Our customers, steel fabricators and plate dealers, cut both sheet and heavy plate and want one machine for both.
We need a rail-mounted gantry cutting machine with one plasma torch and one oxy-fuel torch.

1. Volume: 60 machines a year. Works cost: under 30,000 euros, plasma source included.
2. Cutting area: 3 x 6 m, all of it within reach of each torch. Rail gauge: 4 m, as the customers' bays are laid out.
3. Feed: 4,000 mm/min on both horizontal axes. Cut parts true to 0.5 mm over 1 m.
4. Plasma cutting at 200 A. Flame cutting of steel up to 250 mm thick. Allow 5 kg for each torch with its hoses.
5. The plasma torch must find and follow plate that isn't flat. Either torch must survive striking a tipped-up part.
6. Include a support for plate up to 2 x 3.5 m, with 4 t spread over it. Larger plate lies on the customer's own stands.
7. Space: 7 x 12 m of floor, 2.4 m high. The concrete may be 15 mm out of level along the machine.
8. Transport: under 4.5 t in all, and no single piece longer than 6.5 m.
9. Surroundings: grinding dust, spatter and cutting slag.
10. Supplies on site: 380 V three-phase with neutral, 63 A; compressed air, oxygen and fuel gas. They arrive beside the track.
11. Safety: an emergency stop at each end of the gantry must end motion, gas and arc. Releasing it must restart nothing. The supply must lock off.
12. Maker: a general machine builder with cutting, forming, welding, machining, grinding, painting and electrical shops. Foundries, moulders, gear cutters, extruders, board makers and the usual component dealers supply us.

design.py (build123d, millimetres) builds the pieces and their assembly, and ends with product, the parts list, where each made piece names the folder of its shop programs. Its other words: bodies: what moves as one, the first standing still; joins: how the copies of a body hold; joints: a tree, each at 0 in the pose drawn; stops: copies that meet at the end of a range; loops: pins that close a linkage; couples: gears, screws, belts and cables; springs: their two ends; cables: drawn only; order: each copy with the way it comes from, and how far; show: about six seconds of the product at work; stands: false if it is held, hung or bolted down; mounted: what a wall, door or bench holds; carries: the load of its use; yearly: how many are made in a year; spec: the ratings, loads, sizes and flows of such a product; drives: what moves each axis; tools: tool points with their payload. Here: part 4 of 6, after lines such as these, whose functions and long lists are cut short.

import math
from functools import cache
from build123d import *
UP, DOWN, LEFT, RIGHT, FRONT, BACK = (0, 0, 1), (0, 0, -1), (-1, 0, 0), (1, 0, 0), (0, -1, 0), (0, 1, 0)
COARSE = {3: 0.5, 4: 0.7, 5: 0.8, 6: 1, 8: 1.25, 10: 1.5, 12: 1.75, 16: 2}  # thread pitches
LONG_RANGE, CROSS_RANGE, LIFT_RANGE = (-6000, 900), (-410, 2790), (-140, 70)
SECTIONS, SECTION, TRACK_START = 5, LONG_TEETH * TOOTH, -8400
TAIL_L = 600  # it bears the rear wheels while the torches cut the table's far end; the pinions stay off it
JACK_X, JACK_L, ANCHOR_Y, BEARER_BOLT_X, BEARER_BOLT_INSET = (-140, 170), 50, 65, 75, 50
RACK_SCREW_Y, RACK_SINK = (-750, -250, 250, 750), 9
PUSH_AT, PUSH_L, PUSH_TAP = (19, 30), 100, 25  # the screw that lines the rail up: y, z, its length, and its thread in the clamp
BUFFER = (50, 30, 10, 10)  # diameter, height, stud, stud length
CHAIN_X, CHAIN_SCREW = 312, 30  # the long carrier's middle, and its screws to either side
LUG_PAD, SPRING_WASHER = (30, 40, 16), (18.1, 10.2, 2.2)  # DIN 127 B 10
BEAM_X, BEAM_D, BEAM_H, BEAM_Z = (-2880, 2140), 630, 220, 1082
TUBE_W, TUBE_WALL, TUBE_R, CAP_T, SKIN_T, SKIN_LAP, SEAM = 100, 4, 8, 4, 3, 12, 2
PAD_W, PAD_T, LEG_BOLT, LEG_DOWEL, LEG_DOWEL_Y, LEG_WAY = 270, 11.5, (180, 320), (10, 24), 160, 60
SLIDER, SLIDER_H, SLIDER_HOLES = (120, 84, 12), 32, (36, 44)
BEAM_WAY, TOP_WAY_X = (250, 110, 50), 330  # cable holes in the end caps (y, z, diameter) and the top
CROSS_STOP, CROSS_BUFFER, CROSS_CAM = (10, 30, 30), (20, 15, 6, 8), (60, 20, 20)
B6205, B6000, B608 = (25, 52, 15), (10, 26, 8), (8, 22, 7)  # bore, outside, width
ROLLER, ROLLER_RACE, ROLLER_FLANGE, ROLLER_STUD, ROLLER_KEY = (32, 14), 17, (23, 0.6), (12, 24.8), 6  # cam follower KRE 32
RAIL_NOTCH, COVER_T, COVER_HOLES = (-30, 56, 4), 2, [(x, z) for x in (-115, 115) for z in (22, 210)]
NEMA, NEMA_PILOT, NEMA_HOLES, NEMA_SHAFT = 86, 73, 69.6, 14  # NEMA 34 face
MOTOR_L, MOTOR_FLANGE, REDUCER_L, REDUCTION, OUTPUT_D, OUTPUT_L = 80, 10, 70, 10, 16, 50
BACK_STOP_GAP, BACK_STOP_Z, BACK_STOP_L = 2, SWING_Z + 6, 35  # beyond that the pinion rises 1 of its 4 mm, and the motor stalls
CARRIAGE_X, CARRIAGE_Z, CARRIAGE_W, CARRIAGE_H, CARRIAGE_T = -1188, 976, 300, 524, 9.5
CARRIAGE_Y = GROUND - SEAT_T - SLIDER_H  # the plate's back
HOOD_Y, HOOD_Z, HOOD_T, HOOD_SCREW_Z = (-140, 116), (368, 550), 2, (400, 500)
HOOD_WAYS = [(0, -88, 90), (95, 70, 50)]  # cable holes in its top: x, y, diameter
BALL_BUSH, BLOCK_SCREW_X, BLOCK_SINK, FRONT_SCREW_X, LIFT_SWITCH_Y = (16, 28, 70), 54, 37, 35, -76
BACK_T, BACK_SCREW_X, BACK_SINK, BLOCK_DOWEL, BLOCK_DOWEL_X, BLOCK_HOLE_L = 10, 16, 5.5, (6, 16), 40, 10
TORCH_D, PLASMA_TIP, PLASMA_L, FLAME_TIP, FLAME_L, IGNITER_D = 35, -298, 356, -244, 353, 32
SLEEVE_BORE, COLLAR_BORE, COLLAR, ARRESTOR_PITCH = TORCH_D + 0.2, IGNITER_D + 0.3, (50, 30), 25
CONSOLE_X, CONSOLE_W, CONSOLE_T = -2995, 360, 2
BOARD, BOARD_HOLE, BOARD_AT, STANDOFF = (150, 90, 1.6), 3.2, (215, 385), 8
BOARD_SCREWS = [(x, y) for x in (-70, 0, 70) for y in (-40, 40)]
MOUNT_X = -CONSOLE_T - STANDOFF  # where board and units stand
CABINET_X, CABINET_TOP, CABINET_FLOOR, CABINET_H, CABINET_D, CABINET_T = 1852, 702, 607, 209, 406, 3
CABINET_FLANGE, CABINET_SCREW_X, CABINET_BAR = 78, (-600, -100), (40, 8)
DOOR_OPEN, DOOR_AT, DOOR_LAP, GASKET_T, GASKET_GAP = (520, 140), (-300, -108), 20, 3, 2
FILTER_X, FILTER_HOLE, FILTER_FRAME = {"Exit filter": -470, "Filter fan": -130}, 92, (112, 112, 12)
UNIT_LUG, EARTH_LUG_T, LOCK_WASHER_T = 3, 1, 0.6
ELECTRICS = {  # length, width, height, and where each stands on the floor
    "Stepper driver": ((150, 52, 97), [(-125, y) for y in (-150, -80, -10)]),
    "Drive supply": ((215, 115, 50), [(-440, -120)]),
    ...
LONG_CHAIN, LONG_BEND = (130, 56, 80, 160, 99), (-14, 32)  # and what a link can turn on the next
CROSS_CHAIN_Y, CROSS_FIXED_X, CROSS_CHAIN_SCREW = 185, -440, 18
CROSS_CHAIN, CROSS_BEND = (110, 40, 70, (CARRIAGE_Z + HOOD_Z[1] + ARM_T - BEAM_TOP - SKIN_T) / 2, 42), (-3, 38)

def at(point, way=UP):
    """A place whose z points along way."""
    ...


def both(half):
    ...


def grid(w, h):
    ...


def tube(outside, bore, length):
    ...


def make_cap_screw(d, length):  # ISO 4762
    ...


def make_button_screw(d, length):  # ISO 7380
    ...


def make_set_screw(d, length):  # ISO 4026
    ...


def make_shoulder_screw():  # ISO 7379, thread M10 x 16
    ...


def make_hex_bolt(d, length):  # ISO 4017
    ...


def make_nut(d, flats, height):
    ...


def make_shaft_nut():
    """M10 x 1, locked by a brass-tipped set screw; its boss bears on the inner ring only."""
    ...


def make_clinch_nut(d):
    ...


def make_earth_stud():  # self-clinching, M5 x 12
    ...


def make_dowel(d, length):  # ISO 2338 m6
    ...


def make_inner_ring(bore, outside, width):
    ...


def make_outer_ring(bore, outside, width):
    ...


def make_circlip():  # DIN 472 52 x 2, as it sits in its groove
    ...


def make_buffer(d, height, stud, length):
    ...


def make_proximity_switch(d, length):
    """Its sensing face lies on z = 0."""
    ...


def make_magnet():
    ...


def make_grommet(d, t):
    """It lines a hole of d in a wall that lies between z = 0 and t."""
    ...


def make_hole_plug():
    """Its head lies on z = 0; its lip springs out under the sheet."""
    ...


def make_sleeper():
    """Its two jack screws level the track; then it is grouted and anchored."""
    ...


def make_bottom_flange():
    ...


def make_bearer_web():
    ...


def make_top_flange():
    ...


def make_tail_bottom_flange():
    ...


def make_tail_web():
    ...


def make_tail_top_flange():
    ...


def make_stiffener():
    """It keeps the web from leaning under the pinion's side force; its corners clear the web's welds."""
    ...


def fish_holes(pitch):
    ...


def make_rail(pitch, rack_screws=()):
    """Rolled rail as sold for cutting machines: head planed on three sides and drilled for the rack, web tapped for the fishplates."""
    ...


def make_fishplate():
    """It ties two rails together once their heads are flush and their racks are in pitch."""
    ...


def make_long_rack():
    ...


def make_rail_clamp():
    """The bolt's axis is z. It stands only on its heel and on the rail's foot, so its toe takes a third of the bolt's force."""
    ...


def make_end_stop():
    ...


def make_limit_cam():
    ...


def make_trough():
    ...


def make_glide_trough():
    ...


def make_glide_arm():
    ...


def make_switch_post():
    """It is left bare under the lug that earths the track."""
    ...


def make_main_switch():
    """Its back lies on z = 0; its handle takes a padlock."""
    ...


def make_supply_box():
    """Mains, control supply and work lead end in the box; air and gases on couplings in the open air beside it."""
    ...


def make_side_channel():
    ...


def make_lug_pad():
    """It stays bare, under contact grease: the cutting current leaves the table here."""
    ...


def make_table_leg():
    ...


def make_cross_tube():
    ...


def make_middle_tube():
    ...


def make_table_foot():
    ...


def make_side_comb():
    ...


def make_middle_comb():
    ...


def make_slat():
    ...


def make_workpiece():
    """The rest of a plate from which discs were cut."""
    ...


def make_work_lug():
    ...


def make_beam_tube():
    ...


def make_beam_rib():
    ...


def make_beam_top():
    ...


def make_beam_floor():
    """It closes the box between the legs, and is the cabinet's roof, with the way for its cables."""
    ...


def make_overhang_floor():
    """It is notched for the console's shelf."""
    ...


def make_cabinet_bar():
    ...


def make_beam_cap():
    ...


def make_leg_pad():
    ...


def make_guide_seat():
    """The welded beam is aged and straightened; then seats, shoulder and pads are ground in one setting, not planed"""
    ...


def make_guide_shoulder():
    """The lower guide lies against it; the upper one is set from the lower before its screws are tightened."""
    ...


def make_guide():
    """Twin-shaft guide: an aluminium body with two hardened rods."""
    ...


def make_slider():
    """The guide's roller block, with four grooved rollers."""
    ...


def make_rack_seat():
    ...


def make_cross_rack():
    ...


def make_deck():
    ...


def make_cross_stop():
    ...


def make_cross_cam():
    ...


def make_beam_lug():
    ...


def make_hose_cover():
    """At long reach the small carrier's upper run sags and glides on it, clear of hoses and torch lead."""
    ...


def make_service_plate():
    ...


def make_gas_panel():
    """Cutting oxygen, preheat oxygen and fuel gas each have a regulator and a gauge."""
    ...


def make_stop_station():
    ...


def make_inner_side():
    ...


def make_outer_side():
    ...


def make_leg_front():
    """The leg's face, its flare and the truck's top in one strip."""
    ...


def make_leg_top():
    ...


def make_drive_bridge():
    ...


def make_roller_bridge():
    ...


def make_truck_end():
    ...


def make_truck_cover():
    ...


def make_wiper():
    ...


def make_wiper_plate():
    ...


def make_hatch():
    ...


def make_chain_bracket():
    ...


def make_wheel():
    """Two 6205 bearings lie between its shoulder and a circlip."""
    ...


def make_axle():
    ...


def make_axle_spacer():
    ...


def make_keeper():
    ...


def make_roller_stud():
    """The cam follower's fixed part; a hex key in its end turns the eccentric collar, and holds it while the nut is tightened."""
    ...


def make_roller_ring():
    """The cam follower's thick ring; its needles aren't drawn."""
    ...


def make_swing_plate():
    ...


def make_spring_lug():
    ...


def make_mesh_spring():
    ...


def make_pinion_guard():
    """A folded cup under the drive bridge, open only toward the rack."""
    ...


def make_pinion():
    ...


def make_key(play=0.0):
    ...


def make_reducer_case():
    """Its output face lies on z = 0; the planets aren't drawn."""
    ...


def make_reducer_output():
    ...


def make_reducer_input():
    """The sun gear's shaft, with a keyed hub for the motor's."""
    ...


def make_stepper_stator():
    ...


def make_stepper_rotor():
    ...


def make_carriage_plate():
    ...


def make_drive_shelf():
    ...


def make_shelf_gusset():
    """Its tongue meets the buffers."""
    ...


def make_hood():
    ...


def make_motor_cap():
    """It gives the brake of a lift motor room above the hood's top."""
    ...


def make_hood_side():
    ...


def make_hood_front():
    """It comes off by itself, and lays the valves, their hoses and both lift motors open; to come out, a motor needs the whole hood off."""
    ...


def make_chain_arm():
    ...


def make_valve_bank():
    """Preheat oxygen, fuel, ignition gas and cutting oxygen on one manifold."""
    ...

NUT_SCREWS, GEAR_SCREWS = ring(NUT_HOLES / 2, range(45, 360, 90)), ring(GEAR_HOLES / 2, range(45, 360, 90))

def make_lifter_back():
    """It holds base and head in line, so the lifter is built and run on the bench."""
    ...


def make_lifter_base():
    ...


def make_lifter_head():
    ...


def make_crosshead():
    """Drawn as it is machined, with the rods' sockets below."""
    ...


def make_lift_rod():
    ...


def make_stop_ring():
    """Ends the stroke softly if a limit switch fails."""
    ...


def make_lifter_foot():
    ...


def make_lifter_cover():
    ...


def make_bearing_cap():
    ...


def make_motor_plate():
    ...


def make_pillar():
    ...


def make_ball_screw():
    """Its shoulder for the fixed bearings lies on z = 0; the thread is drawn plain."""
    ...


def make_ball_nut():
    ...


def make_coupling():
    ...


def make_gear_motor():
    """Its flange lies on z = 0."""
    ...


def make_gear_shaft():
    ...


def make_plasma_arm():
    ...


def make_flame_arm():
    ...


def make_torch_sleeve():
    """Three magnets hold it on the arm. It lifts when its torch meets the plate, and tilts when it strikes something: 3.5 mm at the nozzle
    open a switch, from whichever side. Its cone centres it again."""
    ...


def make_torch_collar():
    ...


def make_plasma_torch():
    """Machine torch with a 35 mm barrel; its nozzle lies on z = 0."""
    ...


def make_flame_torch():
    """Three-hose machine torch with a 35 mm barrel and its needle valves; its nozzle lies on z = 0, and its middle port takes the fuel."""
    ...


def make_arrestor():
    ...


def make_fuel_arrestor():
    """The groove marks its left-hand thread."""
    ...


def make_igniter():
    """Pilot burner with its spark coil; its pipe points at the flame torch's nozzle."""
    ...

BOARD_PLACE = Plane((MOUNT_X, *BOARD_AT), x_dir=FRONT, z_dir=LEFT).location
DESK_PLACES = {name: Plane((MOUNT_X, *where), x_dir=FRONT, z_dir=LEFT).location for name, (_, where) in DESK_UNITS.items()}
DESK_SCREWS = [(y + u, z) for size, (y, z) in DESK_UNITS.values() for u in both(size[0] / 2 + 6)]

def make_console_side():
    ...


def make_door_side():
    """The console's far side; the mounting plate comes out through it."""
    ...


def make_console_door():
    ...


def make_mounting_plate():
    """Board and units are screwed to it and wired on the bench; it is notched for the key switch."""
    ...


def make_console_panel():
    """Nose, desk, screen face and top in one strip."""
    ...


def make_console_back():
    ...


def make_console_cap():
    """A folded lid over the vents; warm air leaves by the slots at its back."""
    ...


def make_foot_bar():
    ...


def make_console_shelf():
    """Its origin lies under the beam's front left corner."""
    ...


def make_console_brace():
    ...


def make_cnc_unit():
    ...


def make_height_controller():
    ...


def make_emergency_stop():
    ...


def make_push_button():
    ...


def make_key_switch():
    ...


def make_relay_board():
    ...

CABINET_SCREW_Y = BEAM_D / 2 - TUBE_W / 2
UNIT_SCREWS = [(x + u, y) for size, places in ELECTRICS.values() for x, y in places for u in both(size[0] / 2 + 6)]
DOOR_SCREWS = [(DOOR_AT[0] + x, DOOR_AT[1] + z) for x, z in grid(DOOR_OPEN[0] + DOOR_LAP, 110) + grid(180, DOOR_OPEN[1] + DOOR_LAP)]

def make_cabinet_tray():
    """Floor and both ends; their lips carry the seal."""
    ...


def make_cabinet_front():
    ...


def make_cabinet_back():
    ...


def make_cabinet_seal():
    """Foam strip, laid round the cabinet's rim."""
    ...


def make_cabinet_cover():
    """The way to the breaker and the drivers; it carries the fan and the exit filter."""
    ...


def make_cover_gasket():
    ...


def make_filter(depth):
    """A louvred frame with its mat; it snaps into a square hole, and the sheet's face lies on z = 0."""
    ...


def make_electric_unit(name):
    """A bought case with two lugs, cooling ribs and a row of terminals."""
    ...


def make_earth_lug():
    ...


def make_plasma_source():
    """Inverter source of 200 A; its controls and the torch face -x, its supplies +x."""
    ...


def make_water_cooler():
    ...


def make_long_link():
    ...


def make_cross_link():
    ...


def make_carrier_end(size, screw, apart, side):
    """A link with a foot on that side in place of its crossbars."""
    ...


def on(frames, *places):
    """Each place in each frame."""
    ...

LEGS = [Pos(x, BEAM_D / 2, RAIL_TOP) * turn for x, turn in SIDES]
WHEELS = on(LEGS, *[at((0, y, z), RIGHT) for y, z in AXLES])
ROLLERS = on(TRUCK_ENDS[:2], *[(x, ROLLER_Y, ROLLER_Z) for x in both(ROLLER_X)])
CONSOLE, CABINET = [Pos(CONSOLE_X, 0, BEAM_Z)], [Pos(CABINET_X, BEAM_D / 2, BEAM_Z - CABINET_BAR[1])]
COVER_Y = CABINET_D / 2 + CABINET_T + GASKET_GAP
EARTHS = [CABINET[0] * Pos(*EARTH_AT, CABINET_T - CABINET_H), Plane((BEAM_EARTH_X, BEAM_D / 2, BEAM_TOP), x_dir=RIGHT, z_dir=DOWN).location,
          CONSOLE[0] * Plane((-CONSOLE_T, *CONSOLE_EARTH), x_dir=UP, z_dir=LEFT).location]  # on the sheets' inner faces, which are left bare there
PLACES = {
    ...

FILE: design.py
    "Board screw": on(on(CONSOLE, BOARD_PLACE), *[(x, y, BOARD[2]) for x, y in BOARD_SCREWS]),
    **{name: on(CONSOLE, place) for name, place in DESK_PLACES.items()},
    "Desk unit screw": on(CONSOLE, *[at((MOUNT_X - UNIT_LUG, *p), LEFT) for p in DESK_SCREWS]),
    "Cabinet tray": CABINET,
    "Cabinet front": CABINET,
    "Cabinet back": CABINET,
    "Cabinet seal": on(CABINET, (-CABINET_TOP / 2, 0, 0)),
    "Cover gasket": on(CABINET, (0, CABINET_D / 2 + CABINET_T, 0)),
    "Cabinet cover": on(CABINET, (0, COVER_Y, 0)),
    **{name: on(CABINET, Plane((x, COVER_Y + COVER_T, DOOR_AT[1]), x_dir=LEFT, z_dir=BACK).location) for name, x in FILTER_X.items()},
    "Cabinet cover nut": on(CABINET, *[at((x, CABINET_D / 2, z), FRONT) for x, z in DOOR_SCREWS]),
    "Cabinet cover screw": on(CABINET, *[at((x, COVER_Y + COVER_T, z), BACK) for x, z in DOOR_SCREWS]),
    "Earth stud": [p * Pos(0, 0, -t) for p, t in zip(EARTHS, (CABINET_T, SKIN_T, CONSOLE_T))],
    "Earth lug": EARTHS,
    "Toothed lock washer": on(EARTHS, (0, 0, EARTH_LUG_T)),
    "Earth nut": on(EARTHS, (0, 0, EARTH_LUG_T + LOCK_WASHER_T)),
    "Cabinet screw": on(CABINET, *[at((x, y, -CABINET_T), DOWN) for x in CABINET_SCREW_X for y in both(CABINET_SCREW_Y)]),
    **{name: on(CABINET, *[(x, y, CABINET_T - CABINET_H) for x, y in spots]) for name, (_, spots) in ELECTRICS.items()},
    "Unit screw": on(CABINET, *[(x, y, CABINET_T + UNIT_LUG - CABINET_H) for x, y in UNIT_SCREWS]),
}


def copies(name, piece):
    return [place * piece for place in PLACES[name]]


if __name__ == "__main__":
    assembly = Compound(children=[
        *copies("Sleeper", make_sleeper()),  # Sleeper
        *copies("Jack screw", make_hex_bolt(16, JACK_L)),  # Jack screw
        *copies("Jack nut", make_nut(16, 24, 8)),  # Jack nut
        *copies("Bottom flange", make_bottom_flange()),  # Bottom flange
        *copies("Bearer web", make_bearer_web()),  # Bearer web
        *copies("Top flange", make_top_flange()),  # Top flange
        *copies("Tail bottom flange", make_tail_bottom_flange()),  # Tail bottom flange
        *copies("Tail web", make_tail_web()),  # Tail web
        *copies("Tail top flange", make_tail_top_flange()),  # Tail top flange
        *copies("Stiffener", make_stiffener()),  # Stiffener
        *copies("Bearer bolt", make_hex_bolt(12, 25)),  # Bearer bolt
        *copies("Rail", make_rail(SECTION, RACK_SCREW_Y)),  # Rail
        *copies("Tail rail", make_rail(TAIL_L)),  # Tail rail
        *copies("Fishplate", make_fishplate()),  # Fishplate
        *copies("Fishplate bolt", make_hex_bolt(12, 30)),  # Fishplate bolt
        *copies("Long rack", make_long_rack()),  # Long rack
        *copies("Long rack screw", make_cap_screw(6, 50)),  # Long rack screw
        *copies("Rail clamp", make_rail_clamp()),  # Rail clamp
        *copies("Clamp bolt", make_hex_bolt(16, 60)),  # Clamp bolt
        *copies("Push screw", make_hex_bolt(10, PUSH_L)),  # Push screw
        *copies("End stop", make_end_stop()),  # End stop
        *copies("Track buffer", make_buffer(*BUFFER)),  # Track buffer
        *copies("Limit cam", make_limit_cam()),  # Limit cam
        *copies("Switch post", make_switch_post()),  # Switch post
        *copies("Main switch", make_main_switch()),  # Main switch

        *copies("Main switch screw", make_cap_screw(6, 12)),  # Main switch screw
        *copies("Track earth lug", make_earth_lug()),  # Track earth lug
        *copies("Track earth washer", tube(10, 5.3, LOCK_WASHER_T)),  # Track earth washer
        *copies("Track earth screw", make_cap_screw(5, 10)),  # Track earth screw
        *copies("Glide arm", make_glide_arm()),  # Glide arm
        *copies("Glide trough", make_glide_trough()),  # Glide trough
        *copies("Glide screw", make_button_screw(6, 12)),  # Glide screw
        *copies("Trough", make_trough()),  # Trough
        *copies("Trough screw", make_button_screw(6, 12)),  # Trough screw
        *copies("Supply box", make_supply_box()),  # Supply box
        *copies("Long fixed end", make_carrier_end(LONG_CHAIN, 6, CHAIN_SCREW, 1)),  # Long fixed end
        *copies("Long link", make_long_link()),  # Long link
        *copies("Long moving end", make_carrier_end(LONG_CHAIN, 6, CHAIN_SCREW, -1)),  # Long moving end
        *copies("Long carrier screw", make_button_screw(6, 16)),  # Long carrier screw
        *copies("Bracket screw", make_button_screw(6, 12)),  # Bracket screw
        *copies("Table foot", make_table_foot()),  # Table foot
        *copies("Table leg", make_table_leg()),  # Table leg
        *copies("Cross tube", make_cross_tube()),  # Cross tube
        *copies("Middle tube", make_middle_tube()),  # Middle tube
        *copies("Side channel", make_side_channel()),  # Side channel
        *copies("Side comb", make_side_comb()),  # Side comb
        *copies("Middle comb", make_middle_comb()),  # Middle comb
        *copies("Slat", make_slat()),  # Slat
        *copies("Workpiece", make_workpiece()),  # Workpiece
        *copies("Work lug", make_work_lug()),  # Work lug
        *copies("Lug bolt", make_hex_bolt(10, 20)),  # Lug bolt
        *copies("Lug washer", tube(*SPRING_WASHER)),  # Lug washer
        *copies("Lug pad", make_lug_pad()),  # Lug pad
        *copies("Inner side", make_inner_side()),  # Inner side
        *copies("Outer side", make_outer_side()),  # Outer side
        *copies("Leg front", make_leg_front()),  # Leg front
        *copies("Leg top", make_leg_top()),  # Leg top
        *copies("Drive bridge", make_drive_bridge()),  # Drive bridge
        *copies("Pinion guard", make_pinion_guard()),  # Pinion guard
        *copies("Roller bridge", make_roller_bridge()),  # Roller bridge
        *copies("Truck end", make_truck_end()),  # Truck end
        *copies("Truck cover", make_truck_cover()),  # Truck cover
        *copies("Truck cover screw", make_button_screw(6, 10)),  # Truck cover screw
        *copies("Wiper", make_wiper()),  # Wiper
        *copies("Wiper plate", make_wiper_plate()),  # Wiper plate
        *copies("Wiper screw", make_button_screw(6, 16)),  # Wiper screw
        *copies("Hatch", make_hatch()),  # Hatch
        *copies("Hatch screw", make_button_screw(6, 10)),  # Hatch screw
        *copies("Chain bracket", make_chain_bracket()),  # Chain bracket
        *copies("Wheel", make_wheel()),  # Wheel
        *copies("Wheel bearing inner", make_inner_ring(*B6205)),  # Wheel bearing inner
        *copies("Wheel bearing outer", make_outer_ring(*B6205)),  # Wheel bearing outer
        *copies("Circlip", make_circlip()),  # Circlip
        *copies("Axle", make_axle()),  # Axle
        *copies("Axle spacer", make_axle_spacer()),  # Axle spacer
        *copies("Keeper", make_keeper()),  # Keeper
        *copies("Keeper screw", make_cap_screw(6, 12)),  # Keeper screw
        *copies("Guide roller inner", make_roller_stud()),  # Guide roller inner
        *copies("Guide roller outer", make_roller_ring()),  # Guide roller outer
        *copies("Roller nut", make_nut(12, 18, 10.8)),  # Roller nut
        *copies("Limit switch", make_proximity_switch(12, 55)),  # Limit switch
        *copies("Limit switch nut", make_nut(12, 18, 6)),  # Limit switch nut
        *copies("Swing plate", make_swing_plate()),  # Swing plate
        *copies("Spring lug", make_spring_lug()),  # Spring lug
        *copies("Shoulder screw", make_shoulder_screw()),  # Shoulder screw
        *copies("Mesh spring", make_mesh_spring()),  # Mesh spring
        *copies("Guide bolt", make_hex_bolt(8, 80)),  # Guide bolt
        *copies("Guide bolt nut", make_nut(8, 13, 6.8)),  # Guide bolt nut
        *copies("Back stop", make_hex_bolt(8, BACK_STOP_L)),  # Back stop
        *copies("Back stop nut", make_nut(8, 13, 6.8)),  # Back stop nut
        *copies("Reducer case", make_reducer_case()),  # Reducer case
        *copies("Reducer input", make_reducer_input()),  # Reducer input
        *copies("Reducer output", make_reducer_output()),  # Reducer output
        *copies("Reducer screw", make_cap_screw(6, 16)),  # Reducer screw
        *copies("Stepper stator", make_stepper_stator()),  # Stepper stator
        *copies("Stepper rotor", make_stepper_rotor()),  # Stepper rotor
        *copies("Stepper screw", make_cap_screw(6, 20)),  # Stepper screw
        *copies("Pinion", make_pinion()),  # Pinion
        *copies("Key", make_key()),  # Key
        *copies("Pinion set screw", make_set_screw(5, 6)),  # Pinion set screw
        *copies("Beam tube", make_beam_tube()),  # Beam tube
        *copies("Beam rib", make_beam_rib()),  # Beam rib
        *copies("Beam top", make_beam_top()),  # Beam top
        *copies("Beam floor", make_beam_floor()),  # Beam floor
        *copies("Overhang floor", make_overhang_floor()),  # Overhang floor
        *copies("Cabinet bar", make_cabinet_bar()),  # Cabinet bar
        *copies("Carrier nut", make_clinch_nut(5)),  # Carrier nut
        *copies("Hole plug", make_hole_plug()),  # Hole plug
        *copies("Hose cover", make_hose_cover()),  # Hose cover
        *copies("Hose cover screw", make_button_screw(5, 10)),  # Hose cover screw
        *copies("Beam lug", make_beam_lug()),  # Beam lug
        *copies("Service plate", make_service_plate()),  # Service plate
        *copies("Gas panel", make_gas_panel()),  # Gas panel
        *copies("Gas panel screw", make_cap_screw(5, 10)),  # Gas panel screw
        *copies("Stop station", make_stop_station()),  # Stop station
        *copies("Stop station screw", make_cap_screw(4, 10)),  # Stop station screw
        *copies("Beam cap", make_beam_cap()),  # Beam cap
        *copies("Cap grommet", make_grommet(BEAM_WAY[2], CAP_T)),  # Cap grommet
        *copies("Top grommet", make_grommet(LEG_WAY, SKIN_T)),  # Top grommet
        *copies("Leg pad", make_leg_pad()),  # Leg pad
        *copies("Leg bolt", make_cap_screw(12, 25)),  # Leg bolt
        *copies("Leg dowel", make_dowel(*LEG_DOWEL)),  # Leg dowel
        *copies("Guide seat", make_guide_seat()),  # Guide seat
        *copies("Guide shoulder", make_guide_shoulder()),  # Guide shoulder
        *copies("Guide", make_guide()),  # Guide
        *copies("Guide screw", make_cap_screw(5, 20)),  # Guide screw
        *copies("Slider", make_slider()),  # Slider
        *copies("Rack seat", make_rack_seat()),  # Rack seat
        *copies("Cross rack", make_cross_rack()),  # Cross rack
        *copies("Cross rack screw", make_cap_screw(5, 25)),  # Cross rack screw
        *copies("Cross stop", make_cross_stop()),  # Cross stop
        *copies("Cross buffer", make_buffer(*CROSS_BUFFER)),  # Cross buffer
        *copies("Cross cam", make_cross_cam()),  # Cross cam
        *copies("Deck", make_deck()),  # Deck
        *copies("Plasma source", make_plasma_source()),  # Plasma source
        *copies("Water cooler", make_water_cooler()),  # Water cooler
        *copies("Case screw", make_cap_screw(6, 12)),  # Case screw
        *copies("Cross fixed end", make_carrier_end(CROSS_CHAIN, 5, CROSS_CHAIN_SCREW, 1)),  # Cross fixed end
        *copies("Cross link", make_cross_link()),  # Cross link
        *copies("Cross moving end", make_carrier_end(CROSS_CHAIN, 5, CROSS_CHAIN_SCREW, -1)),  # Cross moving end
        *copies("Cross carrier screw", make_button_screw(5, 10)),  # Cross carrier screw
        *copies("Carriage plate", make_carriage_plate()),  # Carriage plate
        *copies("Slider screw", make_cap_screw(6, 16)),  # Slider screw
        *copies("Drive shelf", make_drive_shelf()),  # Drive shelf
        *copies("Shelf gusset", make_shelf_gusset()),  # Shelf gusset
        *copies("Motor cap", make_motor_cap()),  # Motor cap
        *copies("Hood", make_hood()),  # Hood
        *copies("Hood side", make_hood_side()),  # Hood side
        *copies("Hood screw", make_button_screw(4, 8)),  # Hood screw
        *copies("Hood front", make_hood_front()),  # Hood front
        *copies("Hood nut", make_clinch_nut(4)),  # Hood nut
        *copies("Hood front screw", make_button_screw(4, 8)),  # Hood front screw
        *copies("Hose grommet", make_grommet(HOOD_WAYS[0][2], HOOD_T)),  # Hose grommet
        *copies("Sheet grommet", make_grommet(BEAM_WAY[2], HOOD_T)),  # Sheet grommet
        *copies("Chain arm", make_chain_arm()),  # Chain arm
        *copies("Valve bank", make_valve_bank()),  # Valve bank
        *copies("Valve screw", make_cap_screw(5, 12)),  # Valve screw
        *copies("Lifter base", make_lifter_base()),  # Lifter base
        *copies("Lifter head", make_lifter_head()),  # Lifter head
        *copies("Lifter back", make_lifter_back()),  # Lifter back
        *copies("Block dowel", make_dowel(*BLOCK_DOWEL)),  # Block dowel
        *copies("Lifter back screw", make_cap_screw(5, 12)),  # Lifter back screw
        *copies("Block screw", make_cap_screw(6, 60)),  # Block screw
        *copies("Lifter cover", make_lifter_cover()),  # Lifter cover
        *copies("Lifter cover screw", make_button_screw(4, 10)),  # Lifter cover screw
        *copies("Ball bush", tube(BALL_BUSH[1] - 0.03, BALL_BUSH[0] + 0.04, BALL_BUSH[2])),  # Ball bush
        *copies("Lift switch", make_proximity_switch(8, 30)),  # Lift switch
        *copies("Lift switch nut", make_nut(8, 13, 4)),  # Lift switch nut
        *copies("Tail bearing inner", make_inner_ring(*B608)),  # Tail bearing inner
        *copies("Tail bearing outer", make_outer_ring(*B608)),  # Tail bearing outer
        *copies("Screw bearing inner", make_inner_ring(*B6000)),  # Screw bearing inner
        *copies("Screw bearing outer", make_outer_ring(*B6000)),  # Screw bearing outer
        *copies("Ball screw", make_ball_screw()),  # Ball screw
        *copies("Lock nut", make_shaft_nut()),  # Lock nut
        *copies("Ball nut", make_ball_nut()),  # Ball nut
        *copies("Ball nut screw", make_cap_screw(4, 20)),  # Ball nut screw
        *copies("Crosshead", make_crosshead()),  # Crosshead
        *copies("Lift rod", make_lift_rod()),  # Lift rod
        *copies("Stop ring", make_stop_ring()),  # Stop ring
        *copies("Rod screw", make_cap_screw(8, 20)),  # Rod screw
        *copies("Lifter foot", make_lifter_foot()),  # Lifter foot
        *copies("Arm screw", make_cap_screw(8, 45)),  # Arm screw
        *copies("Bearing cap", make_bearing_cap()),  # Bearing cap
        *copies("Pillar", make_pillar()),  # Pillar
        *copies("Motor plate", make_motor_plate()),  # Motor plate
        *copies("Pillar screw", make_cap_screw(5, 60)),  # Pillar screw
        *copies("Coupling", make_coupling()),  # Coupling
        *copies("Lift motor", make_gear_motor()),  # Lift motor
        *copies("Lift motor shaft", make_gear_shaft()),  # Lift motor shaft
        *copies("Lift motor screw", make_cap_screw(4, 10)),  # Lift motor screw
        *copies("Plasma arm", make_plasma_arm()),  # Plasma arm
        *copies("Torch sleeve", make_torch_sleeve()),  # Torch sleeve
        *copies("Magnet", make_magnet()),  # Magnet
        *copies("Contact switch", make_proximity_switch(12, 40)),  # Contact switch
        *copies("Contact switch nut", make_nut(12, 18, 6)),  # Contact switch nut
        *copies("Plasma torch", make_plasma_torch()),  # Plasma torch
        *copies("Flame arm", make_flame_arm()),  # Flame arm
        *copies("Torch collar", make_torch_collar()),  # Torch collar
        *copies("Torch lock screw", make_hex_bolt(8, 16)),  # Torch lock screw
        *copies("Flame torch", make_flame_torch()),  # Flame torch
        *copies("Flashback arrestor", make_arrestor()),  # Flashback arrestor
        *copies("Fuel arrestor", make_fuel_arrestor()),  # Fuel arrestor
        *copies("Igniter", make_igniter()),  # Igniter
        *copies("Console shelf", make_console_shelf()),  # Console shelf
        *copies("Console brace", make_console_brace()),  # Console brace
        *copies("Brace screw", make_cap_screw(8, 16)),  # Brace screw
        *copies("Console side", make_console_side()),  # Console side
        *copies("Door side", make_door_side()),  # Door side
        *copies("Console door", make_console_door()),  # Console door
        *copies("Door nut", make_clinch_nut(4)),  # Door nut
        *copies("Door screw", make_button_screw(4, 8)),  # Door screw
        *copies("Mounting plate", make_mounting_plate()),  # Mounting plate
        *copies("Mounting nut", make_clinch_nut(4)),  # Mounting nut
        *copies("Mounting screw", make_button_screw(4, 8)),  # Mounting screw
        *copies("Console panel", make_console_panel()),  # Console panel
        *copies("Console back", make_console_back()),  # Console back
        *copies("Console cap", make_console_cap()),  # Console cap
        *copies("Foot bar", make_foot_bar()),  # Foot bar
        *copies("Console screw", make_cap_screw(6, 16)),  # Console screw
        *copies("CNC unit", make_cnc_unit()),  # CNC unit
        *copies("CNC screw", make_button_screw(4, 12)),  # CNC screw
        *copies("CNC nut", make_clinch_nut(4)),  # CNC nut
        *copies("Controller nut", make_clinch_nut(3)),  # Controller nut
        *copies("Height controller", make_height_controller()),  # Height controller
        *copies("Controller screw", make_button_screw(3, 6)),  # Controller screw
        *copies("Emergency stop", make_emergency_stop()),  # Emergency stop
        *copies("Push button", make_push_button()),  # Push button
        *copies("Reset button", make_push_button()),  # Reset button
        *copies("Key switch", make_key_switch()),  # Key switch
        *copies("Switch nut", make_nut(22, 27, 6)),  # Switch nut
        *copies("Relay board", make_relay_board()),  # Relay board
        *copies("Standoff", tube(4.2, 3, STANDOFF)),  # Standoff
        *copies("Board screw", make_button_screw(3, 6)),  # Board screw
        *copies("Console terminals", make_electric_unit("Console terminals")),  # Console terminals
        *copies("Lift driver", make_electric_unit("Lift driver")),  # Lift driver
        *copies("Safety relay", make_electric_unit("Safety relay")),  # Safety relay
        *copies("Desk unit screw", make_button_screw(3, 8)),  # Desk unit screw
        *copies("Cabinet tray", make_cabinet_tray()),  # Cabinet tray
        *copies("Cabinet front", make_cabinet_front()),  # Cabinet front
        *copies("Cabinet back", make_cabinet_back()),  # Cabinet back
        *copies("Cabinet seal", make_cabinet_seal()),  # Cabinet seal
        *copies("Cover gasket", make_cover_gasket()),  # Cover gasket
        *copies("Cabinet cover", make_cabinet_cover()),  # Cabinet cover
        *copies("Exit filter", make_filter(12)),  # Exit filter
        *copies("Filter fan", make_filter(40)),  # Filter fan
        *copies("Cabinet cover nut", make_clinch_nut(4)),  # Cabinet cover nut
        *copies("Cabinet cover screw", make_button_screw(4, 12)),  # Cabinet cover screw
        *copies("Earth stud", make_earth_stud()),  # Earth stud
        *copies("Earth lug", make_earth_lug()),  # Earth lug
        *copies("Toothed lock washer", tube(10, 5.3, LOCK_WASHER_T)),  # Toothed lock washer
        *copies("Earth nut", make_nut(5, 8, 4.7)),  # Earth nut
        *copies("Cabinet screw", make_cap_screw(6, 10)),  # Cabinet screw
        *copies("Stepper driver", make_electric_unit("Stepper driver")),  # Stepper driver
        *copies("Drive supply", make_electric_unit("Drive supply")),  # Drive supply
        *copies("Control supply", make_electric_unit("Control supply")),  # Control supply
        *copies("Contactor", make_electric_unit("Contactor")),  # Contactor
        *copies("Breaker", make_electric_unit("Breaker")),  # Breaker
        *copies("Mains filter", make_electric_unit("Mains filter")),  # Mains filter
        *copies("Terminal strip", make_electric_unit("Terminal strip")),  # Terminal strip
        *copies("Unit screw", make_button_screw(3, 6)),  # Unit screw
    ])


# The product

def every(*pieces):
    return [f"{name}-{k + 1}" for name in pieces for k in range(len(PLACES[name]))]


def share(k, of, *pieces):
    """The copies of these pieces that belong to the k-th of so many like assemblies."""
    return [c for name in pieces for n in [len(PLACES[name]) // of] for c in every(name)[k * n:(k + 1) * n]]


def pairs(first, second, how):
    """Joins each copy of the longer list to its share of the shorter."""
    n = max(len(first), len(second))
    return [[first[k * len(first) // n], second[k * len(second) // n], how] for k in range(n)]


def spot(place, point=(0, 0, 0)):
    return list((place * Pos(*point)).position)


def way_in(frame, way):
    return [round(v, 6) for v in Vector(spot(frame, way)) - frame.position]


def put(names, way=UP, travel=100, frame=Location()):
    return {"put": [names] if isinstance(names, str) else names, "from": way_in(frame, way), "travel": travel}


def each(names, *how):
    return [put(name, *how) for name in names]


def thread(d, pitch, start, end, male=False):
    return {"male": male, "d": d, "pitch": pitch, "from": list(start), "to": list(end)}


def taps(d, points, z0, z1, pitch=None):
    return [thread(d, pitch or COARSE[d], (x, y, z0), (x, y, z1)) for x, y in points]


def made(name, material, finish, **more):
    return {name: {"folder": name.lower().replace(" ", "_"), "material": material, "finish": finish, **more}}


def bought(what, finish, grams, material="steel", **more):
    return {"bought": what, "finish": finish, "material": material, "grams": grams, **more}


MILD, SHEET, C45, ALUMINIUM = "mild steel S235", "steel DC01", "steel C45", "aluminium 6061-T6"
BLUE, WHITE, GREY, SLATE, BROWN, PRIMER, BLACKENED = "#0c7cc6 paint", "#eef0f0 paint", "#42474a paint", "#55707a paint", "#3b3034 paint", "#5e3d2e paint", "blackened steel"
STEPPER, REDUCER = "stepper motor NEMA 34, 86 x 80, 4.5 N m, 4.2 A", "planetary reducer 86, 10:1, 40 N m"
GEARED, BALL_SCREW, GUIDE = "dc lift motor with gearbox 14:1, 24 V 40 W, 420 rpm, 0.8 N m, and spring brake 24 V 5 W, 0.2 N m", "ball screw and nut 12 x 4, thread 278 long", "twin-shaft roller guide 8, 4750 long, with two sliders"
NEMA_GRID = grid(NEMA_HOLES, NEMA_HOLES)
FOLLOWER, STUD_END = "eccentric cam follower KRE 32, sealed, 8.5 kN static", ROLLER[1] + ROLLER_FLANGE[1] + ROLLER_STUD[1]
BUTTON_THREAD = [thread(22, 1.5, (0, 0, 0), (0, 0, -16), True)]

PIECES = {
    **made("Sleeper", MILD, BROWN),
    **made("Bottom flange", MILD, PRIMER),
    **made("Bearer web", MILD, PRIMER),
    **made("Top flange", MILD, PRIMER),
    **made("Tail bottom flange", MILD, PRIMER),
    **made("Tail web", MILD, PRIMER),
    **made("Tail top flange", MILD, PRIMER),
    **made("Stiffener", MILD, PRIMER),
    **made("Fishplate", MILD, BLACKENED),
    **made("Long rack", C45, "#45413a steel"),
    **made("Rail clamp", MILD, BLACKENED),
    **made("End stop", MILD, BROWN),
    **made("Limit cam", MILD, BROWN),
    **made("Trough", "galvanised steel DX51D", "zinc steel"),
    **made("Glide arm", MILD, PRIMER),
    **made("Glide trough", "galvanised steel DX51D", "zinc steel"),
    **made("Switch post", MILD, BROWN),
    **made("Table foot", MILD, BROWN),
    **made("Table leg", MILD, BROWN),
    **made("Cross tube", MILD, BROWN),
    **made("Middle tube", MILD, BROWN),
    **made("Side channel", MILD, BROWN),
    **made("Lug pad", MILD, "steel"),
    **made("Side comb", MILD, "#454a52 steel"),
    **made("Middle comb", MILD, "#454a52 steel"),
    **made("Slat", MILD, "#777d88 steel"),
    **made("Inner side", MILD, BLUE),
    **made("Outer side", MILD, BLUE),
    **made("Leg front", MILD, BLUE),
    **made("Leg top", MILD, BLUE),
    **made("Drive bridge", MILD, BLUE),
    **made("Pinion guard", SHEET, BLUE),
    **made("Roller bridge", MILD, BLUE),
    **made("Truck end", MILD, BLUE),
    **made("Truck cover", SHEET, "#2f3424 paint"),
    **made("Wiper", "rubber NBR", "black rubber"),
    **made("Wiper plate", "aluminium 5052-H32", "aluminium"),
    **made("Hatch", SHEET, BLUE),
    **made("Chain bracket", MILD, BLUE),
    **made("Wheel", C45, "steel"),
    **made("Axle", C45, BLACKENED),
    **made("Axle spacer", MILD, BLACKENED),
    **made("Keeper", MILD, BLACKENED),
    **made("Swing plate", MILD, BLACKENED),
    **made("Spring lug", MILD, BLACKENED),
    **made("Mesh spring", "spring steel", BLACKENED),
    **made("Pinion", C45, BLACKENED),
    **made("Beam tube", MILD, BLUE),
    **made("Beam rib", MILD, BLUE),
    **made("Beam top", MILD, BLUE),
    **made("Beam floor", MILD, BLUE),
    **made("Overhang floor", MILD, BLUE),
    **made("Cabinet bar", MILD, BLUE),
    **made("Beam cap", MILD, BLUE),
    **made("Leg pad", MILD, BLUE),
    **made("Guide seat", MILD, BLUE),
    **made("Guide shoulder", MILD, BLUE),
    **made("Rack seat", MILD, BLUE),
    **made("Cross rack", C45, "steel"),
    **made("Cross stop", MILD, BLUE),
    **made("Cross cam", MILD, BLUE),
    **made("Deck", MILD, BLUE),
    **made("Hose cover", SHEET, GREY),
    **made("Beam lug", MILD, GREY),
    **made("Service plate", MILD, BLUE),
    **made("Carriage plate", MILD, GREY),
    **made("Drive shelf", MILD, GREY),
    **made("Shelf gusset", MILD, GREY),
    **made("Hood", SHEET, SLATE),
    **made("Motor cap", MILD, SLATE),
    **made("Hood side", SHEET, SLATE),
    **made("Hood front", SHEET, SLATE),
    **made("Chain arm", MILD, SLATE),
    **made("Lifter base", ALUMINIUM, "aluminium"),
    **made("Lifter head", ALUMINIUM, "aluminium"),
    **made("Lifter back", ALUMINIUM, "aluminium"),
    **made("Lifter cover", "aluminium 5052-H32", GREY),
    **made("Crosshead", ALUMINIUM, "aluminium"),
    **made("Lift rod", "hardened shaft steel", "steel"),
    **made("Lifter foot", ALUMINIUM, "aluminium"),
    **made("Stop ring", "rubber NBR", "black rubber"),
    **made("Bearing cap", MILD, "zinc steel"),
    **made("Pillar", MILD, "zinc steel"),
    **made("Motor plate", MILD, "zinc steel"),
    **made("Plasma arm", MILD, "zinc steel"),
    **made("Torch sleeve", ALUMINIUM, "aluminium"),
    **made("Flame arm", MILD, "zinc steel"),
    **made("Torch collar", MILD, "zinc steel"),
    **made("Console shelf", MILD, GREY),
    **made("Console brace", MILD, GREY),
    **made("Console side", SHEET, WHITE),
    **made("Door side", SHEET, WHITE),
    **made("Console door", SHEET, WHITE),
    **made("Mounting plate", "galvanised steel DX51D", "zinc steel"),
    **made("Console panel", SHEET, WHITE),
    **made("Console back", SHEET, WHITE),
    **made("Console cap", SHEET, GREY),
    **made("Foot bar", MILD, WHITE),
    **made("Relay board", "FR4", "green"),
    **made("Cabinet tray", MILD, "#222a2b paint"),
    **made("Cabinet front", MILD, "#222a2b paint"),
    **made("Cabinet back", MILD, "#222a2b paint"),
    **made("Cabinet cover", SHEET, "#222a2b paint"),
    **made("Cover gasket", "foam", "black rubber"),
    "Jack screw": {"bought": "ISO4017 M16x50", "finish": "blackened steel"},
    "Bearer bolt": {"bought": "ISO4017 M12x25", "finish": "blackened steel"},
    "Fishplate bolt": {"bought": "ISO4017 M12x30"},
    "Push screw": {"bought": "ISO4017 M10x100"},
    "Glide screw": {"bought": "ISO7380 M6x12"},
    "Main switch screw": {"bought": "ISO4762 M6x12"},
    "Track earth screw": {"bought": "ISO4762 M5x10"},
    "Back stop": {"bought": "ISO4017 M8x35"},
    "Hose cover screw": {"bought": "ISO7380 M5x10"},
    "Gas panel screw": {"bought": "ISO4762 M5x10"},
    "Stop station screw": {"bought": "ISO4762 M4x10"},
    "Lifter back screw": {"bought": "ISO4762 M5x12"},
    "Door screw": {"bought": "ISO7380 M4x8"},
    "Mounting screw": {"bought": "ISO7380 M4x8"},
    "Long rack screw": {"bought": "ISO4762 M6x50"},
    "Clamp bolt": {"bought": "ISO4017 M16x60"},
    "Trough screw": {"bought": "ISO7380 M6x12"},
    "Long carrier screw": {"bought": "ISO7380 M6x16"},
    "Bracket screw": {"bought": "ISO7380 M6x12"},
    "Lug bolt": {"bought": "ISO4017 M10x20"},
    "Truck cover screw": {"bought": "ISO7380 M6x10", "finish": "blackened steel"},
    "Wiper screw": {"bought": "ISO7380 M6x16"},
    "Hatch screw": {"bought": "ISO7380 M6x10"},
    "Keeper screw": {"bought": "ISO4762 M6x12"},
    "Guide bolt": {"bought": "ISO4017 M8x80"},
    "Reducer screw": {"bought": "ISO4762 M6x16"},
    "Stepper screw": {"bought": "ISO4762 M6x20"},
    "Pinion set screw": {"bought": "ISO4026 M5x6"},
    "Leg bolt": {"bought": "ISO4762 M12x25"},
    "Guide screw": {"bought": "ISO4762 M5x20", "finish": "blackened steel"},
    "Cross rack screw": {"bought": "ISO4762 M5x25"},
    "Case screw": {"bought": "ISO4762 M6x12"},
    "Cross carrier screw": {"bought": "ISO7380 M5x10"},
    "Slider screw": {"bought": "ISO4762 M6x16"},
    "Hood screw": {"bought": "ISO7380 M4x8"},
    "Hood front screw": {"bought": "ISO7380 M4x8"},
    "Valve screw": {"bought": "ISO4762 M5x12"},
    "Block screw": {"bought": "ISO4762 M6x60"},
    "Lifter cover screw": {"bought": "ISO7380 M4x10", "finish": "blackened steel"},
    "Ball nut screw": {"bought": "ISO4762 M4x20"},
    "Rod screw": {"bought": "ISO4762 M8x20"},
    "Arm screw": {"bought": "ISO4762 M8x45"},
    "Pillar screw": {"bought": "ISO4762 M5x60"},
    "Lift motor screw": {"bought": "ISO4762 M4x10"},
    "Torch lock screw": {"bought": "ISO4017 M8x16"},
    "Brace screw": {"bought": "ISO4762 M8x16"},
    "Console screw": {"bought": "ISO4762 M6x16"},
    "CNC screw": {"bought": "ISO7380 M4x12"},
    "Controller screw": {"bought": "ISO7380 M3x6"},
    "Board screw": {"bought": "ISO7380 M3x6"},
    "Cabinet screw": {"bought": "ISO4762 M6x10"},
    "Unit screw": {"bought": "ISO7380 M3x6"},
    "Desk unit screw": {"bought": "ISO7380 M3x8"},
    "Cabinet cover screw": {"bought": "ISO7380 M4x12"},
    **{name: bought(f"rail 24 kg/m, planed, {pitch / 1000:.1f} m long", "#5d554b steel", round(24 * pitch, -2),
                    threads=[thread(12, COARSE[12], (-x, y, z), (x, y, z)) for x, y, z in fish_holes(pitch)])
       for name, pitch in (("Rail", SECTION), ("Tail rail", TAIL_L))},
    "Main switch": bought("enclosed main switch IP65, four poles, 400 V 80 A, lockable, with a 10 A breaker for the control's feed", "grey plastic",
                          2200, "PC"),
    "Track buffer": bought("rubber buffer 50 x 30, stud M10", "black rubber", 90, "rubber NR",
                           threads=[thread(10, 1.5, (0, 0, 0), (0, 0, -BUFFER[3]), True)]),
    "Cross buffer": bought("rubber buffer 20 x 15, stud M6", "black rubber", 10, "rubber NR",
                           threads=[thread(6, 1, (0, 0, 0), (0, 0, -CROSS_BUFFER[3]), True)]),
    "Supply box": bought("connection box IP54, terminals 400 V 80 A and a 250 A stud; outside couplings: air G1/4, oxygen G1/2, fuel G3/8 left-hand",
                         "grey paint", 1600),
    **{f"Long {part}": bought("cable carrier 56 x 130, pitch 80, with dividers and end brackets", "#2c2e31 plastic", 130, "PA6-GF30")
       for part in ("link", "fixed end", "moving end")},
    **{f"Cross {part}": bought("cable carrier 40 x 110, pitch 70, with dividers and end brackets", "#2f2b30 plastic", 75, "PA6-GF30")
       for part in ("link", "fixed end", "moving end")},
    "Workpiece": {"bought": "steel plate, 20 thick", "material": MILD, "finish": "#96837c steel", "prop": True},
    "Work lug": bought("cable lug 70 mm2, M10, angled", "tinned copper", 80, "copper"),
    "Lug washer": bought("spring washer DIN 127 B 10", "zinc steel", 2.5, "spring steel"),
    "Guide roller inner": bought(FOLLOWER, "steel", 45, threads=[thread(12, 1.5, (0, 0, STUD_END), (0, 0, STUD_END - 13), True)]),
    "Guide roller outer": bought(FOLLOWER, "steel", 60),
    **{f"{name} {side}": {"bought": f"BEARING {size}"}
       for name, size in (("Wheel bearing", 6205), ("Screw bearing", 6000), ("Tail bearing", 608))
       for side in ("inner", "outer")},
    "Circlip": bought("bore circlip DIN 472 52 x 2", BLACKENED, 9, "spring steel"),
    "Hole plug": bought("snap-in plug for a 22 hole in 3 thick", "#0c7cc6 plastic", 1.5, "PA6"),
    "Cabinet seal": bought("self-adhesive EPDM foam strip 16 x 7", "black rubber", 35, "foam"),
    "Filter fan": bought("filter fan IP54, 24 V 3 W, 25 m3/h, for a 92 square hole", "grey plastic", 180, "ABS"),
    "Exit filter": bought("exit filter IP54 for a 92 square hole", "grey plastic", 80, "ABS"),
    **{f"{name} grommet": bought(f"rubber grommet for a {d} hole in {t} thick", "black rubber", d // 5, "rubber NBR")
       for name, d, t in (("Cap", BEAM_WAY[2], CAP_T), ("Top", LEG_WAY, SKIN_T), ("Hose", HOOD_WAYS[0][2], HOOD_T), ("Sheet", BEAM_WAY[2], HOOD_T))},
    **dict.fromkeys(("Toothed lock washer", "Track earth washer"), bought("toothed lock washer DIN 6797 A 5.3", "zinc steel", 0.3)),
    **dict.fromkeys(("Earth lug", "Track earth lug"), bought("ring terminal 4 mm2, M5, for the earth wire", "tinned copper", 2, "copper")),
    **{f"{name} nut": {"bought": size} for size, names in (
        ("ISO4035 M16", ("Jack",)), ("ISO4032 M12x1.5", ("Roller",)), ("ISO4035 M12x1", ("Limit switch", "Contact switch")),
        ("ISO4035 M8x1", ("Lift switch",)), ("ISO4032 M8", ("Guide bolt", "Back stop")), ("ISO4032 M5", ("Earth",)), ("CLINCH M5", ("Carrier",)),
        ("CLINCH M4", ("Hood", "CNC", "Cabinet cover", "Door", "Mounting")), ("CLINCH M3", ("Controller",)))
        for name in names},
    "Lock nut": bought("shaft lock nut M10 x 1 with set screw, 16 across flats, 8 high", BLACKENED, 8, threads=[thread(10, 1, (0, 0, 0), (0, 0, 8))]),
    "Earth stud": {"bought": "STUD M5x12"},
    "Leg dowel": {"bought": "ISO2338 10x24"},
    "Block dowel": {"bought": "ISO2338 6x16"},
    "Magnet": {"bought": "MAGNET 12x5"},
    "Standoff": {"bought": "STANDOFF M3x8"},
    "Key": bought("parallel key DIN 6885 5 x 5 x 25", "steel", 5),
    "Shoulder screw": bought("shoulder screw ISO 7379 12 x 12, M10", BLACKENED, 35, threads=[thread(10, 1.5, (0, 0, 0), (0, 0, -16), True)]),
    "Limit switch": bought("inductive proximity switch M12 x 1, flush, 4 mm, 24 V, normally closed", "nickel", 30, "brass",
                           threads=[thread(12, 1, (0, 0, 0), (0, 0, 55), True)]),
    "Contact switch": bought("inductive proximity switch M12 x 1, flush, 2 mm on all metals, 24 V, PNP, normally open, with silicone lead", "nickel",
                             22, "brass", threads=[thread(12, 1, (0, 0, 0), (0, 0, 40), True)]),
    "Lift switch": bought("inductive proximity switch M8 x 1, flush, 3 mm on all metals, 24 V, normally closed", "nickel", 10, "brass",
                          threads=[thread(8, 1, (0, 0, 0), (0, 0, 30), True)]),
    "Stepper stator": bought(STEPPER, "black paint", 1700),
    "Stepper rotor": bought(STEPPER, "steel", 650),
    "Reducer case": bought(REDUCER, "aluminium", 1600, threads=taps(6, NEMA_GRID, 0, 12) + taps(6, NEMA_GRID, REDUCER_L, REDUCER_L - 12)),
    "Reducer input": bought(REDUCER, "steel", 170),
    "Reducer output": bought(REDUCER, "steel", 520),
    "Guide": bought(GUIDE, "#e2e5e8 aluminium", 8200, ALUMINIUM),
    "Slider": bought(GUIDE, "aluminium", 480, ALUMINIUM, threads=taps(6, grid(*SLIDER_HOLES), SLIDER_H, SLIDER_H - SLIDER[2])),
    "Ball bush": bought("linear ball bush LM16LUU, 16 x 28 x 70, sealed", "steel", 145),
    "Ball screw": bought(BALL_SCREW, "bright steel", 260, threads=[thread(10, 1, (0, 0, 2 * B6000[2] + 10), (0, 0, 2 * B6000[2]), True)]),
    "Ball nut": bought(BALL_SCREW, "grey steel", 137),
    "Coupling": bought("clamp coupling 20 x 25, bores 8 and 8", "aluminium", 16, ALUMINIUM),
    "Lift motor": bought(GEARED, "steel", 800, threads=taps(4, GEAR_SCREWS, 0, 8)),
    "Lift motor shaft": bought(GEARED, "steel", 12),
    "Valve bank": bought("bank of four gas solenoid valves 24 V 5 W, three inlets, with terminal box", "brass", 1400, "brass"),
    "Gas panel": bought("gas panel: regulators and gauges for cutting oxygen 10 bar, preheat oxygen 6 bar and fuel 1.5 bar", "brass", 2600, "brass"),
    "Plasma torch": bought("plasma machine torch 200 A, water-cooled, barrel 35, shield with ohmic clip", "#b9bba4 plastic", 1100, "brass"),
    "Flame torch": bought("oxy-fuel machine torch, barrel 35, three hoses, fuel port left-hand", "#d3c4a8 brass", 1700, "brass",
                          threads=taps(16, [(k * ARRESTOR_PITCH, 0) for k in (-1, 0, 1)], FLAME_L + 40, FLAME_L + 28, 1.5)),
    **{name: bought(f"flashback arrestor for {kind}", "brass", 120, "brass", threads=[thread(16, 1.5, (0, 0, 0), (0, 0, -10), True)])
       for name, kind in (("Flashback arrestor", "oxygen, M16 x 1.5"), ("Fuel arrestor", "fuel gas, M16 x 1.5 left-hand"))},
    "Igniter": bought("pilot igniter with spark coil 24 V 10 W", "#9a4a55 paint", 700),
    "Plasma source": bought("inverter plasma source 200 A, 380 V three-phase, 38.8 kVA", "#2b7099 paint", 82000),
    "Water cooler": bought("torch water cooler 220 V 260 W", "#cf2a50 paint", 14000),
    "CNC unit": bought("CNC cutting controller with two-sided homing, 7 inch screen, 24 V 20 W", "black plastic", 2800),
    "Height controller": bought("arc-voltage height controller 24 V with ohmic touch-off, for motors to 40 W", "black paint", 700),
    "Emergency stop": bought("emergency stop button 22 mm, two break contacts, 230 V 6 A", "red plastic", 60, "PA6", threads=BUTTON_THREAD),
    "Push button": bought("push button 22 mm, 24 V 3 A", "green plastic", 35, "PA6", threads=BUTTON_THREAD),
    "Reset button": bought("push button 22 mm, 24 V 3 A", "blue plastic", 35, "PA6", threads=BUTTON_THREAD),
    "Stop station": bought("emergency stop station IP65, two break contacts, 230 V 6 A", "red plastic", 190, "PC"),
    "Safety relay": bought("safety relay 24 V 2 W, two channels, monitored manual reset, three contacts of 6 A", "yellow plastic", 190, "PA6"),
    "Key switch": bought("key switch 22 mm, 230 V 6 A", "steel", 60, threads=BUTTON_THREAD),
    "Switch nut": bought("panel nut M22 x 1.5", "black plastic", 4, "PA6", threads=[thread(22, 1.5, (0, 0, 0), (0, 0, 6))]),
    "Stepper driver": bought("stepper driver 24 to 80 V, 6 A peak", "black paint", 600),
    "Drive supply": bought("enclosed power supply 230 V to 60 V, 600 W", "zinc steel", 1300),
    "Control supply": bought("enclosed power supply 230 V to 24 V, 150 W", "zinc steel", 500),
    "Contactor": bought("contactor 230 V 18 A, coil 24 V, with auxiliary contacts", "grey plastic", 380, "PA6"),
    "Breaker": bought("circuit breaker 230 V 10 A, curve D, two poles", "white plastic", 240, "PA6"),
    "Mains filter": bought("mains filter 250 V 10 A", "zinc steel", 250),
    "Terminal strip": bought("terminal strip 32 ways, 400 V 24 A, finger-safe, with earth terminals and a partition", "grey plastic", 300, "PA6"),
    "Console terminals": bought("plug-in terminal strip, 60 ways on two tiers, 400 V 24 A, finger-safe, with earth terminals", "grey plastic", 420,
                                "PA6"),
    "Lift driver": bought("reversing dc motor driver 24 V 5 A, with limit inputs and short-circuit braking", "black plastic", 90, "PA6"),
}

# Bodies and joints

DRIVE_NAMES, LIFT_NAMES = ("right", "left", "cross"), ("plasma", "flame")
CARRIERS = ("gantry", "gantry", "carriage")  # what each rack drive hangs on
TRAVELS = ("long travel", "long travel", "cross travel")
MESHED = ["Long rack-5", "Long rack-10", "Cross rack-1"]
GANTRY_RAILS = [f"Rail-{SECTIONS * side + int((spot(w)[1] - TRACK_START) // SECTION) + 1}" for w in WHEELS + ROLLERS for side in [spot(w)[0] < 0]]
LEG_PIECES = ("Inner side", "Outer side", "Leg front", "Leg top", "Drive bridge", "Pinion guard", "Roller bridge", "Truck end", "Truck cover",
              "Truck cover screw", "Wiper", "Wiper plate", "Wiper screw",
              "Hatch", "Hatch screw", "Chain bracket", "Bracket screw", "Wheel bearing inner", "Axle", "Axle spacer", "Keeper", "Keeper screw",
              "Guide roller inner", "Roller nut")
BEAM_PIECES = ("Beam tube", "Beam rib", "Beam top", "Beam floor", "Overhang floor", "Cabinet bar", "Carrier nut", "Beam cap", "Cap grommet",
               "Top grommet", "Leg pad", "Leg bolt", "Leg dowel", "Guide seat", "Guide", "Guide screw", "Rack seat", "Cross rack", "Cross rack screw",
               "Cross stop", "Cross buffer", "Cross cam", "Deck", "Plasma source", "Water cooler", "Case screw", "Cross fixed end", "Long moving end",
               "Hole plug", "Hose cover", "Hose cover screw", "Beam lug", "Service plate", "Gas panel", "Gas panel screw", "Stop station",
               "Stop station screw", "Guide shoulder")
DRIVE_SEATS = ("Shoulder screw", "Mesh spring", "Back stop", "Back stop nut", "Limit switch", "Limit switch nut")  # on what each drive hangs on
CONTROL_PIECES = list(PLACES)[list(PLACES).index("Console shelf"):]
CARRIAGE_PIECES = ("Slider", "Carriage plate", "Slider screw", "Drive shelf", "Shelf gusset", "Hood", "Hood side", "Hood screw", "Hood front",
                   "Hood nut", "Hood front screw", "Hose grommet", "Chain arm", "Valve bank", "Valve screw", "Lifter base", "Lifter head",
                   "Block screw", "Lifter cover", "Lifter cover screw", "Ball bush", "Lift switch", "Lift switch nut", "Tail bearing outer",
                   "Screw bearing outer", "Bearing cap", "Pillar", "Motor plate", "Lifter back", "Block dowel", "Lifter back screw",
                   "Pillar screw", "Lift motor", "Lift motor screw", "Cross moving end", "Motor cap")
TORCH_PIECES = [every("Plasma arm", "Plasma torch") + every("Torch lock screw")[:1],
                every("Flame arm", "Torch collar", "Flame torch", "Flashback arrestor", "Fuel arrestor", "Igniter") + every("Torch lock screw")[1:]]

BODIES = {
    "track": [],
    "gantry": [*every(*LEG_PIECES, *BEAM_PIECES, *CONTROL_PIECES), *share(0, 3, *DRIVE_SEATS), *share(1, 3, *DRIVE_SEATS), "Sheet grommet-2",
               *every("Cross carrier screw")[:2]],
    "carriage": [*every(*CARRIAGE_PIECES), *share(2, 3, *DRIVE_SEATS), "Sheet grommet-1", *every("Cross carrier screw")[2:]],
    **{f"wheel {k + 1}": share(k, 4, "Wheel", "Wheel bearing outer", "Circlip") for k in range(4)},
    **{f"roller {k + 1}": share(k, 4, "Guide roller outer") for k in range(4)}}
JOINTS = [
    {"name": "long travel", "type": "slide", "on": "track", "moves": "gantry", "at": spot(LEGS[0]), "axis": BACK, "range": LONG_RANGE,
     "lifts_off": True},
    {"name": "cross travel", "type": "slide", "on": "gantry", "moves": "carriage", "at": [CARRIAGE_X, CARRIAGE_Y, BEAM_Z + BEAM_H / 2], "axis": RIGHT,
     "range": CROSS_RANGE},
    *[{"name": f"wheel {k + 1}", "type": "hinge", "on": "gantry", "moves": f"wheel {k + 1}", "at": spot(p), "axis": RIGHT}
      for k, p in enumerate(WHEELS)],
    *[{"name": f"roller {k + 1}", "type": "hinge", "on": "gantry", "moves": f"roller {k + 1}", "at": spot(p, (0, 0, ROLLER[1] / 2)), "axis": UP}
      for k, p in enumerate(ROLLERS)]]
COUPLES = [{"follows": f"{name} {k + 1}", "drive": "long travel", "friction": True, "between": [f"{piece}-{k + 1}", GANTRY_RAILS[first + k]]}
           for name, piece, first in (("wheel", "Wheel", 0), ("roller", "Guide roller outer", 4)) for k in range(4)]
# The guide bolt is locked with its head clear of the wall: the spring holds the pinion on both flanks, and the swing plate follows the rack.
# With the back stop undone, the guide bolt draws the pinion out of mesh.
STOPS, SPRINGS = [], []
